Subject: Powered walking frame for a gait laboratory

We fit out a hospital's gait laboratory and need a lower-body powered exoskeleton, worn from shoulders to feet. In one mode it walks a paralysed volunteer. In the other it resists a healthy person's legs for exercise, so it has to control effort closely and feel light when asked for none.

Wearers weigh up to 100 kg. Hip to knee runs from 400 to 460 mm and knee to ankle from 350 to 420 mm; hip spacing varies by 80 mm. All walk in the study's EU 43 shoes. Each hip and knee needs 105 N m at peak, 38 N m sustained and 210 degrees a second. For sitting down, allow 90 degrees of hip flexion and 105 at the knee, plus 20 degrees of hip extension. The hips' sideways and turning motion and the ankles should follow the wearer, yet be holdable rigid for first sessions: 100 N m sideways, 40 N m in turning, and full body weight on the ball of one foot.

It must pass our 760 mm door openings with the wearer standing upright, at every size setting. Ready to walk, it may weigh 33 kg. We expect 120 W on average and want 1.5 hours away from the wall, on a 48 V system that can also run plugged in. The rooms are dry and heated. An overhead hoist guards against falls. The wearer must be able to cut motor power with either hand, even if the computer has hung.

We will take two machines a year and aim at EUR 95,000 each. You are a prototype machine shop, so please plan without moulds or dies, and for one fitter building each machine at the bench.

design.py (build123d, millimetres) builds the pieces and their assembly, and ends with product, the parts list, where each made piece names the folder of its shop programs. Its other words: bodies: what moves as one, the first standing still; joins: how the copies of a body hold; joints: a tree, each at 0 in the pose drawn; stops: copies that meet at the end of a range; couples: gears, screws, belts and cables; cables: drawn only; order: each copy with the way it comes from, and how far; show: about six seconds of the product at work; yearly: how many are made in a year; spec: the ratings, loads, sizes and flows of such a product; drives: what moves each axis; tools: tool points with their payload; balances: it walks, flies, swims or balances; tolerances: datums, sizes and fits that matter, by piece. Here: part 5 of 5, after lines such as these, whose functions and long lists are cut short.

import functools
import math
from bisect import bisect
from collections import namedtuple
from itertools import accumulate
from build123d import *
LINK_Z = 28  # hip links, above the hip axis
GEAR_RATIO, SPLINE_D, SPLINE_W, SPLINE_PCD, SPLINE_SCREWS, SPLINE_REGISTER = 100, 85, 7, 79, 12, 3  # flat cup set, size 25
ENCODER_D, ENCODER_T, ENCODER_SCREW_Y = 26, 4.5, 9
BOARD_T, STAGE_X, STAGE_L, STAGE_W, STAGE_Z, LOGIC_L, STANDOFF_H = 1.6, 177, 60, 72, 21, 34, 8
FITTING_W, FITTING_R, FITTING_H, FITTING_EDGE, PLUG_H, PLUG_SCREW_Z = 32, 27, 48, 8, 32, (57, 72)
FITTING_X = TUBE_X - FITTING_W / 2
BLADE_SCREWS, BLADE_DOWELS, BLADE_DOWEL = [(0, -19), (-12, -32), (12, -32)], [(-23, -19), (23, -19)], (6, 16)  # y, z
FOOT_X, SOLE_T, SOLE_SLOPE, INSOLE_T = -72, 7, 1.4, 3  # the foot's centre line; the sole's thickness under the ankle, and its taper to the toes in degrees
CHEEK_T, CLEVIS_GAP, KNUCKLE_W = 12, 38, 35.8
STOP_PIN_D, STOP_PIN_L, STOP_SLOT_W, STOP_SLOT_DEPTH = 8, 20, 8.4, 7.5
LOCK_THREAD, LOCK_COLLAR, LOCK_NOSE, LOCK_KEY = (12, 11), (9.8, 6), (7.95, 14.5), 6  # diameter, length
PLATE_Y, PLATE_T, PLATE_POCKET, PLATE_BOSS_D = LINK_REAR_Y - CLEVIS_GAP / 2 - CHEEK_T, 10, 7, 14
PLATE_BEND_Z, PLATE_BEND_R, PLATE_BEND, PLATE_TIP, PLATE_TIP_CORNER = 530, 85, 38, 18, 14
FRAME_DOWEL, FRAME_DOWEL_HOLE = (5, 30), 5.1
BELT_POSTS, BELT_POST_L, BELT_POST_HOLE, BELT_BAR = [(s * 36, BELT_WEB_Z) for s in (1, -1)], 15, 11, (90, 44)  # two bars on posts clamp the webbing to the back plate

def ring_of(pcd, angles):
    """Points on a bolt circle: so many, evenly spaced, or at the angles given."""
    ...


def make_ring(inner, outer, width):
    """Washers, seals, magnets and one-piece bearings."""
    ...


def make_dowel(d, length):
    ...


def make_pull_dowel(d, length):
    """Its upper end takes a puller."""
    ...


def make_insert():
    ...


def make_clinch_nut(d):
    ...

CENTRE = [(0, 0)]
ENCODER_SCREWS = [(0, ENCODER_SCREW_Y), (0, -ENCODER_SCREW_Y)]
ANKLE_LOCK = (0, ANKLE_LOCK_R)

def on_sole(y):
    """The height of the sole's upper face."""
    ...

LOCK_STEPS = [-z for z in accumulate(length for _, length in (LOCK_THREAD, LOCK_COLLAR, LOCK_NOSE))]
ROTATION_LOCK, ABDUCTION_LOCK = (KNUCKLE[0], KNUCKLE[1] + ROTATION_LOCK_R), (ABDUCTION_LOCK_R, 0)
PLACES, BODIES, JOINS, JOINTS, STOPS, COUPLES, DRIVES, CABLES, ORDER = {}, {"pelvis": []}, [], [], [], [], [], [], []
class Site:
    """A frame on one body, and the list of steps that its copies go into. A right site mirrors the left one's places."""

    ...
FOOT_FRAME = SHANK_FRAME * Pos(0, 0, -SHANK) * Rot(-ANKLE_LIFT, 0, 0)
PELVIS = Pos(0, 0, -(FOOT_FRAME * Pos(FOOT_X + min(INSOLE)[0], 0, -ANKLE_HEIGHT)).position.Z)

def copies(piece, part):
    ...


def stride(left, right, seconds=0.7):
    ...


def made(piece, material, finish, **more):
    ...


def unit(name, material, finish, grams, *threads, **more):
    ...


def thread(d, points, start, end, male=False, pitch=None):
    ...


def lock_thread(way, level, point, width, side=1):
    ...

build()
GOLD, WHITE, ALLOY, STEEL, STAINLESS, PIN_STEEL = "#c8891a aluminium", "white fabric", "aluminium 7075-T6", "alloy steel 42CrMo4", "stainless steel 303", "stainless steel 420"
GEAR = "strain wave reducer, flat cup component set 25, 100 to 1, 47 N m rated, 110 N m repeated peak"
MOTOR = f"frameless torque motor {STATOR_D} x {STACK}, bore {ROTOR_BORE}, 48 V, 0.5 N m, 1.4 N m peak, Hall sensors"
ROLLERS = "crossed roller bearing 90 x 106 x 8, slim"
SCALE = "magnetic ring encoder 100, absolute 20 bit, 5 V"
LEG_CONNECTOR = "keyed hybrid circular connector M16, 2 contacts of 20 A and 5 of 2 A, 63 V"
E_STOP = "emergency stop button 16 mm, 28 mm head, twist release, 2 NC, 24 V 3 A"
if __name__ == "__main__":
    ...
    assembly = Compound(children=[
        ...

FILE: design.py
        *copies("Cheek dowel", make_dowel(5, 16)),  # Cheek dowel
        *copies("Blade dowel", make_dowel(*BLADE_DOWEL)),  # Blade dowel
        *copies("Stop pin", make_pull_dowel(STOP_PIN_D, STOP_PIN_L)),  # Stop pin
        *copies("Frame dowel", make_dowel(*FRAME_DOWEL)),  # Frame dowel
        *copies("Clinch nut", make_clinch_nut(5)),  # Clinch nut
        *copies("Small clinch nut", make_clinch_nut(4)),  # Small clinch nut
        *copies("Card standoff", make_ring(3, 4.2, STANDOFF_H)),  # Card standoff
        *copies("Insert", make_insert()),  # Insert
    ])

product = {
    "name": "X1 lower-body exoskeleton",
    "yearly": 2,
    "pieces": {
        **made("Left abduction block", ALLOY, GOLD, threads=lock_thread("+y", KNUCKLE_W / 2, ABDUCTION_LOCK, KNUCKLE_W)),
        **made("Right abduction block", ALLOY, GOLD, threads=lock_thread("+y", KNUCKLE_W / 2, ABDUCTION_LOCK, KNUCKLE_W, -1)),
        **made("Hip elbow", ALLOY, GOLD),
        **made("Link plate", "aluminium 5052-H32", GOLD),
        **made("Left hip bracket", ALLOY, GOLD, threads=lock_thread("+z", LINK_Z + KNUCKLE_W / 2, ROTATION_LOCK, KNUCKLE_W)),
        **made("Right hip bracket", ALLOY, GOLD, threads=lock_thread("+z", LINK_Z + KNUCKLE_W / 2, ROTATION_LOCK, KNUCKLE_W, -1)),
        **made("Actuator housing", ALLOY, GOLD),
        **made("Output cap", ALLOY, GOLD),
        **made("Input cap", ALLOY, "aluminium"),
        **made("Motor housing", ALLOY, GOLD),
        **made("Motor cap", ALLOY, GOLD),

        **made("Cuff bracket", ALLOY, GOLD),
        **made("Left knee cheek", ALLOY, GOLD),
        **made("Right knee cheek", ALLOY, GOLD),
        **made("Left shank body", ALLOY, GOLD),
        **made("Right shank body", ALLOY, GOLD),
        **made("Shin arm", ALLOY, GOLD),
        **made("Shin yoke", ALLOY, GOLD),
        **made("Ankle fitting", ALLOY, GOLD, threads=lock_thread("+x", FITTING_X + FITTING_W, ANKLE_LOCK, FITTING_W)),
        **made("Left foot plate", ALLOY, "#26262a aluminium"),
        **made("Right foot plate", ALLOY, "#26262a aluminium"),
        **made("Frame hub", ALLOY, GOLD),
        **made("Frame clamp", ALLOY, GOLD),
        **made("Chassis", ALLOY, GOLD),
        **made("Rotation fork", ALLOY, GOLD),
        **made("Left stirrup", ALLOY, GOLD),
        **made("Right stirrup", ALLOY, GOLD),
        **made("Output ring", ALLOY, "aluminium"),
        **made("Bearing retainer", ALLOY, "aluminium"),
        **made("Back plate", ALLOY, GOLD),
        **made("Thigh slide", ALLOY, "#45423e aluminium"),
        **made("Belt lid", "aluminium 5052-H32", GOLD),
        **made("Pack tray", "aluminium 5052-H32", GOLD),
        **made("Belt bar", "aluminium 5052-H32", "aluminium"),
        **made("Ankle tube", "aluminium 6061-T6", GOLD),
        **made("Frame tube", "aluminium 6061-T6", GOLD),
        **made("Tube plug", "aluminium 6061-T6", GOLD),
        **made("Encoder rod", STAINLESS, "stainless steel"),
        **made("Hip pin", PIN_STEEL, "stainless steel"),
        **made("Ankle pin", PIN_STEEL, "stainless steel"),
        **made("Lock screw", STEEL, "blackened steel", threads=thread(LOCK_THREAD[0], CENTRE, 0, LOCK_STEPS[0], True)),
        **made("Clamp ring", "stainless steel 304", "stainless steel"),
        **made("Outer shim", "stainless steel 304", "stainless steel"),
        **made("Inner shim", "stainless steel 304", "stainless steel"),
        **made("Torsion spring", STEEL, "blackened steel"),
        **made("Gear hub", STEEL, "blackened steel"),
        **made("Input shaft", STAINLESS, "stainless steel"),
        **made("Motor shaft", STAINLESS, "stainless steel"),
        **made("Stop block", STEEL, "blackened steel"),
        **made("Stop buffer", "TPU", "black rubber"),
        **made("Belt guard", "PA12", "grey plastic"),
        **made("Left insole", "foam", "black foam"),
        **made("Right insole", "foam", "black foam"),
        **made("Heel pad", "foam", "black foam"),
        **made("Pack housing", "PA12", "#d6951c paint"),
        **made("Hand case", "PA12", "#d6951c paint"),
        **made("Hand back", "PA12", "#d6951c paint"),
        **made("Power stage", "FR4", "green"),
        **made("Logic card", "FR4", "green"),
        **made("Distribution board", "FR4", "green"),
        **made("Hip cover", "fabric", WHITE),
        **made("Hip tongue", "fabric", WHITE),
        **made("Left thigh cover", "fabric", WHITE),
        **made("Right thigh cover", "fabric", WHITE),
        **made("Left shank cover", "fabric", WHITE),
        **made("Right shank cover", "fabric", WHITE),
        **made("Pack cap", "fabric", WHITE),
        **made("Chest strap", "fabric", WHITE),
        **made("Belt keeper", "fabric", WHITE),
        **made("Lumbar pad", "fabric", WHITE),
        **made("Lumbar foam", "foam", "white foam"),
        **made("Calf strap tail", "fabric", WHITE),
        **made("Side strap tail", "fabric", WHITE),
        **made("Belt tail", "fabric", WHITE),
        **made("Calf tab", "fabric", WHITE),
        **made("Belt pad", "fabric", WHITE),
        **made("Belt lining", "fabric", WHITE),
        **made("Shin lining", "fabric", WHITE),
        **made("Frame sleeve", "fabric", WHITE),
        **made("Belt webbing", "fabric", WHITE),
        **made("Pack wrap", "fabric", WHITE),
        **made("Hip skirt", "fabric", WHITE),
        **made("Hip flap", "fabric", WHITE),
        **made("Thigh strap tail", "fabric", WHITE),
        **made("Shin pad", "fabric", WHITE),
        **made("Calf strap", "fabric", WHITE),
        **made("Shin loop", "fabric", WHITE),
        **made("Back panel", "fabric", "#b4b4b8 fabric"),
        **made("Shin plate", "ABS", "black plastic"),
        **made("Left shoulder pad", "fabric", WHITE),
        **made("Right shoulder pad", "fabric", WHITE),
        **made("Left shoulder lining", "fabric", WHITE),
        **made("Right shoulder lining", "fabric", WHITE),
        **made("Left shoulder webbing", "fabric", WHITE),
        **made("Right shoulder webbing", "fabric", WHITE),
        **made("Left load lifter", "fabric", WHITE),
        **made("Right load lifter", "fabric", WHITE),
        **made("Left lifter tab", "fabric", WHITE),
        **made("Right lifter tab", "fabric", WHITE),
        **made("Left side tab", "fabric", WHITE),
        **made("Right side tab", "fabric", WHITE),
        **made("Left side strap", "fabric", WHITE),
        **made("Right side strap", "fabric", WHITE),
        **made("Left thigh pad", "fabric", WHITE),
        **made("Right thigh pad", "fabric", WHITE),
        **made("Left thigh lining", "fabric", WHITE),
        **made("Right thigh lining", "fabric", WHITE),
        **made("Left thigh strap", "fabric", WHITE),
        **made("Right thigh strap", "fabric", WHITE),
        **made("Left strap flap", "fabric", WHITE),
        **made("Right strap flap", "fabric", WHITE),
        **made("Left cuff shell", "aluminium 5052-H32", GOLD),
        **made("Right cuff shell", "aluminium 5052-H32", GOLD),
        "Circular spline": unit(GEAR, "cast iron", "grey steel", 120, thread(3, ring_of(SPLINE_PCD, SPLINE_SCREWS), 0, SPLINE_W)),
        "Flexspline": unit(GEAR, "alloy steel", "bright steel", 42),
        "Friction shim": unit("diamond-coated friction shim 20.5 x 40 x 0.1, for the flexspline of size 25", "steel", "grey steel", 0.6),
        "Wave generator": unit(GEAR, "bearing steel", "bright steel", 78),
        "Motor stator": unit(MOTOR, "laminated steel with potted copper", "copper", 215),
        "Grommet": unit("split grommet for a 13 hole in a 6 wall, bore 10", "rubber", "black rubber", 0.7),
        "Hip gland": unit("split cable gland M16 x 1.5 with strain relief, for 8 mm cable", "PA6", "black plastic", 6, thread(16, CENTRE, 0, -8, True, 1.5)),
        "Knee gland": unit("split cable gland M16 x 1.5 with strain relief, for 6 mm cable", "PA6", "black plastic", 6, thread(16, CENTRE, 0, -8, True, 1.5)),
        "Port plug": unit("blanking plug M16 x 1.5", "PA6", "black plastic", 2, thread(16, CENTRE, 0, -6, True, 1.5)),
        "Cable clip": unit("P-clip for an 8 mm cable, M4 hole", "PA6", "black plastic", 1),
        "Small cable clip": unit("P-clip for a 6 mm cable, M3 hole", "PA6", "black plastic", 0.5),
        "Motor rotor": unit(MOTOR, "steel ring with neodymium magnets", "nickel", 97),
        "Roller bearing inner ring": unit(ROLLERS, "bearing steel", "ground steel", 56),
        "Roller bearing outer ring": unit(ROLLERS, "bearing steel", "ground steel", 66),
        "Input bearing inner ring": {"bought": "BEARING 6801"},
        "Input bearing outer ring": {"bought": "BEARING 6801"},
        "Tail bearing inner ring": {"bought": "BEARING 6800"},
        "Tail bearing outer ring": {"bought": "BEARING 6800"},
        "Pilot bearing inner ring": unit("ball bearing 6700-2RS, 10 x 15 x 4", "bearing steel", "ground steel", 1),
        "Pilot bearing outer ring": unit("ball bearing 6700-2RS, 10 x 15 x 4", "bearing steel", "ground steel", 1),
        "Pilot shim": unit("shim ring 13 x 15 x 0.25 for a bearing's outer ring, from a set of 0.05 to 0.5", "stainless steel", "stainless steel", 0.1),
        "Hub bearing": unit("thin section ball bearing 6708-2RS, 40 x 50 x 6", "bearing steel", "ground steel", 23),
        "Input seal": unit("rotary shaft seal 14 x 22 x 3, nbr", "rubber NBR", "black rubber", 2),
        "Output seal": unit("rotary shaft seal 96 x 104 x 4, nbr", "rubber NBR", "black rubber", 9),
        "Motor pulley": unit("timing pulley HTD 3M, 36 teeth, 9 mm belt, D bore 12", "aluminium 6061", "aluminium", 18),
        "Input pulley": unit("timing pulley HTD 3M, 40 teeth, 9 mm belt, D bore 12", "aluminium 6061", "aluminium", 25),
        "Timing belt": unit("timing belt round-tooth 3 mm, 9 wide, endless, 318 long, 106 teeth", "rubber", "black rubber", 6, flexible=True),
        "Circlip": unit("external circlip DIN 471 12 x 1, not magnetic", "phosphor bronze", "bronze", 0.5, flexible=True),
        "Gear encoder": unit("on-axis magnetic encoder module 26, absolute 18 bit, 5 V", "aluminium", "black plastic", 5, thread(3, ENCODER_SCREWS, 0, ENCODER_T)),
        "Motor encoder": unit("on-axis magnetic encoder module 26, incremental, 4096 steps, 5 V", "aluminium", "black plastic", 6),
        "Output encoder ring": unit(SCALE, "stainless steel", "black magnetic rim on steel", 20),
        "Output encoder head": unit(SCALE, "aluminium", "#2a8f8a plastic", 6),
        "Rod magnet": unit("encoder magnet, disc 4 x 2, diametrically magnetised", "neodymium", "nickel", 0.2),
        "Motor magnet": unit("encoder magnet, disc 6 x 2.5, diametrically magnetised", "neodymium", "nickel", 0.5),
        "Thermal pad": unit("self-adhesive thermal gap pad 24 x 54 x 2.5, 3 W/mK", "silicone", "grey rubber", 8),
        "Belt post": unit("hexagon standoff M5 x 15, male and female", "stainless steel", "stainless steel", 6, thread(5, CENTRE, BELT_POST_L, BELT_POST_L - 10), thread(5, CENTRE, 0, -7, True)),
        "Strap washer": unit("large washer ISO 7093 M4, 12 x 1", "stainless steel", "stainless steel", 0.8),
        "Strap nut": {"bought": "ISO4032 M4"},
        "Board standoff": unit("hexagon standoff M3 x 8, male and female", "brass", "nickel", 1.2, thread(3, CENTRE, STANDOFF_H, STANDOFF_H - 6), thread(3, CENTRE, 0, -5, True)),
        "Ankle bush": unit("flanged composite bush 16 x 18 x 12, flange 24", "steel, bronze and PTFE", "grey steel", 6),
        "Bush": unit("flanged composite bush 12 x 14 x 12, flange 20", "steel, bronze and PTFE", "grey steel", 5),
        "Battery": unit("lithium-ion battery 48 V 5 Ah, 13S2P, hard case, with protection board, 30 A fuse and thermistor", "lithium cells in ABS", "black plastic", 1350),
        "Motor relay": unit("DC power relay 60 V 50 A, coil 12 V 2 W", "plastic and copper", "black plastic", 75),
        "Brake resistor": unit("aluminium-clad resistor 6.8 ohm 50 W with thermal cut-out", "aluminium", "brass", 32),
        "Radio": unit("radio module 2.4 GHz, 5 V 1 W", "tinplate", "steel", 14),
        "Computer": unit("single-board computer 12 V 6 W with heat sink", "FR4 and aluminium", "green", 130),
        "Fan": unit("axial fan 40 x 40 x 10, 12 V 1 W, 11 m3/h", "PBT", "black plastic", 14),
        "Main switch": unit("latching panel push button 16 mm, 60 V 2 A", "stainless steel", "stainless steel", 22, thread(16, CENTRE, 0, -12, True, 1)),
        "Tether socket": unit("keyed circular socket GX16, 2 pins, 125 V 7 A", "zinc", "nickel", 12, thread(16, CENTRE, 0, 11.5, True, 1)),
        "Leg socket": unit(LEG_CONNECTOR + ", panel socket", "zinc", "nickel", 14, thread(16, CENTRE, 0, 11.5, True, 1)),
        "Leg plug": unit(LEG_CONNECTOR + ", plug with a clamp for 8 mm cable", "zinc", "nickel", 22, thread(16, CENTRE, 0, 5.5, pitch=1)),
        "Hand unit socket": unit("keyed circular socket GX16, 6 pins, 125 V 5 A", "zinc", "nickel", 12, thread(16, CENTRE, 0, 11.5, True, 1)),
        "Hand unit plug": unit("GX aviation plug GX16-6 with a clamp for 7 mm cable, 125 V 5 A", "zinc", "nickel", 18, thread(16, CENTRE, 0, 5.5, pitch=1)),
        "Cable gland": unit("low compression cable gland M16 for 6 to 8 mm", "PA6", "black plastic", 7, thread(16, CENTRE, 0, -8, True, 1.5)),
        "Panel nut": unit("panel nut M16 x 1", "brass", "nickel", 3, thread(16, CENTRE, 0, 3, pitch=1)),
        "Gland nut": unit("gland lock nut M16 x 1.5", "PA6", "black plastic", 1, thread(16, CENTRE, 0, 4, pitch=1.5)),
        "Antenna": unit("whip antenna 2.4 GHz with bulkhead stud", "plastic and brass", "white plastic", 8, thread(6, CENTRE, 0, -8, True, 0.75)),
        "Small panel nut": unit("panel nut M6 x 0.75", "brass", "nickel", 0.5, thread(6, CENTRE, 0, 2, pitch=0.75)),
        "Stop button": unit(E_STOP, "plastic and brass", "chrome", 14, thread(16, CENTRE, 0, -12, True, 1)),
        "Stop button head": unit(E_STOP, "PA6", "#d8262a plastic", 6),
        "Go button": unit("push button 6 mm, 24 V 0.1 A", "brass and PA6", "green plastic", 3, thread(6, CENTRE, 0, -8, True, 0.75)),
        "Belt buckle": unit("quick-release belt buckle for 38 webbing", "acetal", "black plastic", 22),
        "Thigh buckle": unit("quick-release buckle with adjuster for 38 webbing", "acetal", "white plastic", 22),
        "Calf buckle": unit("quick-release buckle with adjuster for 25 webbing", "acetal", "white plastic", 9),
        "Chest buckle": unit("quick-release sternum buckle for 20 webbing", "acetal", "black plastic", 6),
        "Ladder lock": unit("strap adjuster for 25 webbing", "acetal", "white plastic", 4),
        "Cover tape": unit("self-adhesive hook-and-loop patch 60 x 40", "fabric", WHITE, 2),
        "Shank tape": unit("self-adhesive hook-and-loop patch 30 x 30, foam-backed", "fabric", WHITE, 2),
        "Cover closure": unit("sew-on hook-and-loop tape 30 x 140", "fabric", WHITE, 3),
        "Cover tab": unit("sew-on hook-and-loop tape 20 x 24", "fabric", WHITE, 1),
        "Hand unit tape": unit("self-adhesive hook-and-loop patch 20 x 24", "fabric", WHITE, 1),
        "Spline screw": {"bought": "ISO4762 M3x12"},
        "Generator screw": {"bought": "ISO10642 M3x6"},
        "Input cap screw": {"bought": "ISO4762 M3x8"},
        "Flexspline screw": {"bought": "ISO4762 M5x20"},  # class 12.9, at 9 N m: over the friction shim the nine hold 500 N m
        "Cap screw": {"bought": "ISO10642 M4x20"},
        "Link screw": {"bought": "ISO10642 M4x30"},
        "Retainer screw": {"bought": "ISO7380 M3x12"},
        "Stop screw": {"bought": "ISO4762 M3x16"},
        "Head screw": {"bought": "ISO4762 M2.5x8"},
        "Motor cap screw": {"bought": "ISO10642 M3x10"},
        "Motor encoder screw": {"bought": "ISO4762 M2.5x6"},
        "Motor screw": {"bought": "ISO4762 M4x16"},
        "Guard screw": {"bought": "ISO4762 M3x12"},
        "Board screw": {"bought": "ISO4762 M3x6"},
        "Gear encoder screw": {"bought": "ISO10642 M3x6"},
        "Lid screw": {"bought": "ISO10642 M3x8"},
        "Slide screw": {"bought": "ISO4762 M6x25"},
        "Cuff bracket screw": {"bought": "ISO4762 M5x16"},
        "Cheek screw": {"bought": "ISO10642 M6x16"},
        "Arm screw": {"bought": "ISO10642 M6x45"},
        "Tube screw": {"bought": "ISO4762 M6x12"},
        "Plug screw": {"bought": "ISO7380 M5x20"},
        "Foot screw": {"bought": "ISO10642 M6x16"},
        "Ankle pin screw": {"bought": "ISO10642 M6x16"},
        "Hip pin screw": {"bought": "ISO10642 M5x16"},
        "Shell screw": {"bought": "ISO7380 M4x10"},
        "Yoke screw": {"bought": "ISO4762 M5x16"},
        "Width screw": {"bought": "ISO4762 M6x25"},
        "Tenon screw": {"bought": "ISO10642 M5x20"},
        "Link plate screw": {"bought": "ISO7380 M3x12"},
        "Plate screw": {"bought": "ISO10642 M6x25"},
        "Pack screw": {"bought": "ISO7380 M5x16"},
        "Belt screw": {"bought": "ISO10642 M5x20"},
        "Frame screw": {"bought": "ISO4762 M6x40"},
        "Unit screw": {"bought": "ISO4762 M4x8"},
        "Housing screw": {"bought": "ISO10642 M3x8"},
        "Fan screw": {"bought": "TAPPING 2.9x16"},
        "Hand screw": {"bought": "TAPPING 2.9x13"},
        "Slide washer": {"bought": "ISO7089 M6"},
        "Motor washer": {"bought": "ISO7089 M4"},
        "Stop dowel": {"bought": "ISO2338 4x12"},
        "Cheek dowel": {"bought": "ISO2338 5x16"},
        "Blade dowel": {"bought": "ISO2338 6x16"},
        "Stop pin": unit("hardened pull dowel 8 m6 x 20 with a puller's thread, steel, ISO 8735", "hardened steel", "ground steel", 7),
        "Frame dowel": unit("hardened dowel pin 5 m6 x 30, steel, ISO 8734", "hardened steel", "ground steel", 4.6),
        "Clinch nut": {"bought": "CLINCH M5"},
        "Small clinch nut": {"bought": "CLINCH M4"},
        "Card standoff": {"bought": "STANDOFF M3x8"},
        "Insert": {"bought": "INSERT M3x6"},
    },
    "bodies": BODIES,
    "joins": JOINS,
    "joints": JOINTS,
    "stops": STOPS,
    "couples": COUPLES,
    "drives": DRIVES,
    "tools": [{"on": f"{side} foot plate-1", "at": Site("pelvis", PELVIS * FOOT_FRAME, [], side == "Right").point(FOOT_X, -60, on_sole(-60)), "payload_kg": 4.5} for side in ("Left", "Right")],  # a wearer's shank and shod foot
    "balances": True,  # it is worn: the wearer keeps the balance, with crutches if need be
    # 48 V: battery (30 A fuse, protection board) to the distribution board; the tether is a 54.6 V, 5 A charger behind a 7 A fuse and a diode. 3 A walking, 50 A for a moment at most.
    # 48 V motor bus: two relays in series with a soft start; a 15 A fuse and a plugged trunk for each leg, to the hip driver and on to the knee driver.
    # The brake resistor, behind a 10 A fuse and its own cut-out, clamps the bus at 57 V with 480 W; the drivers limit their braking to that.
    # 12 V, 2 A, from the distribution board, through the main switch: computer, fan, relay coils, and the logic cards through a 1 A fuse for each trunk. The computer gives the radio 5 V; its relay and heartbeat outputs give 3.3 V.
    # Each motor: three phases to its power stage, Hall sensors and thermistor to its logic card. No joint has a brake.
    # The power stages are laid for this motor's 6 A and 16 A peak
    # Each joint's motor, gear and output encoders: 5 V and signals from its logic card. The logic cards share one bus with the computer.
    # Hand unit: the stop button's two contacts break the two relay coils and drop a latching relay, which only the green button sets again. A watchdog drops it 50 ms after the computer's heartbeat ends.
    # The second relay closes only when the soft start has brought the bus to 90%. The latch also drives RUN, the fifth data core of each trunk: without it no power stage has a gate supply.
    # A logic card pulls RUN down when its joint is past its range or its spring past 115 N m.
    "cables": CABLES,
    "order": ORDER,
    "tolerances": {"together": [[f"{side} stirrup", f"{side} foot plate"] for side in ("Left", "Right")]},  # both dowels bear load: their holes are reamed with the two screwed together, which then stay a pair
    "show": [
        stride((38, 62, 0), (-4, -4, 0)), stride((22, -6, -12), (-20, 0, 10)), stride((-4, -4, 0), (38, 62, 0)), stride((-20, 0, 10), (22, -6, -12)),
        stride((-4, -4, 0), (72, 84, -14), 1), stride((0, 0, 0), (0, 0, 0)),
        {"move": {"left abduction": 15, "left rotation": 12, "right abduction": 8, "right rotation": 12}, "seconds": 0.8},
        {"move": {"left abduction": 0, "left rotation": 0, "right abduction": 0, "right rotation": 0}, "seconds": 0.7},
    ],
    "spec": {"grams": 25900, "volts": 48, "watts": 120, "run_hours": 1.5,
             "loads": [{"joint": f"{side} {joint}", "newton_metres": torque} for side in ("left", "right") for joint, torque in (("hip", 105), ("knee", 105), ("abduction", 100), ("rotation", 40), ("ankle", 135))]
             + [{"on": copy, "newtons": force, "way": [0, way, 0]} for copy, force, way in (("Cuff bracket-1", 500, 1), ("Cuff bracket-1", 500, -1), ("Shin yoke-1", 500, 1), ("Shin yoke-1", 500, -1), ("Tube plug-1", 150, 1))]
             + [{"on": "Back plate-1", "newtons": 400, "way": [0, -1, 0], "at": list((PELVIS * Pos(0, PLATE_Y + 4, PLATE_BEND_Z + 34)).position)}]},  # both load lifters
}
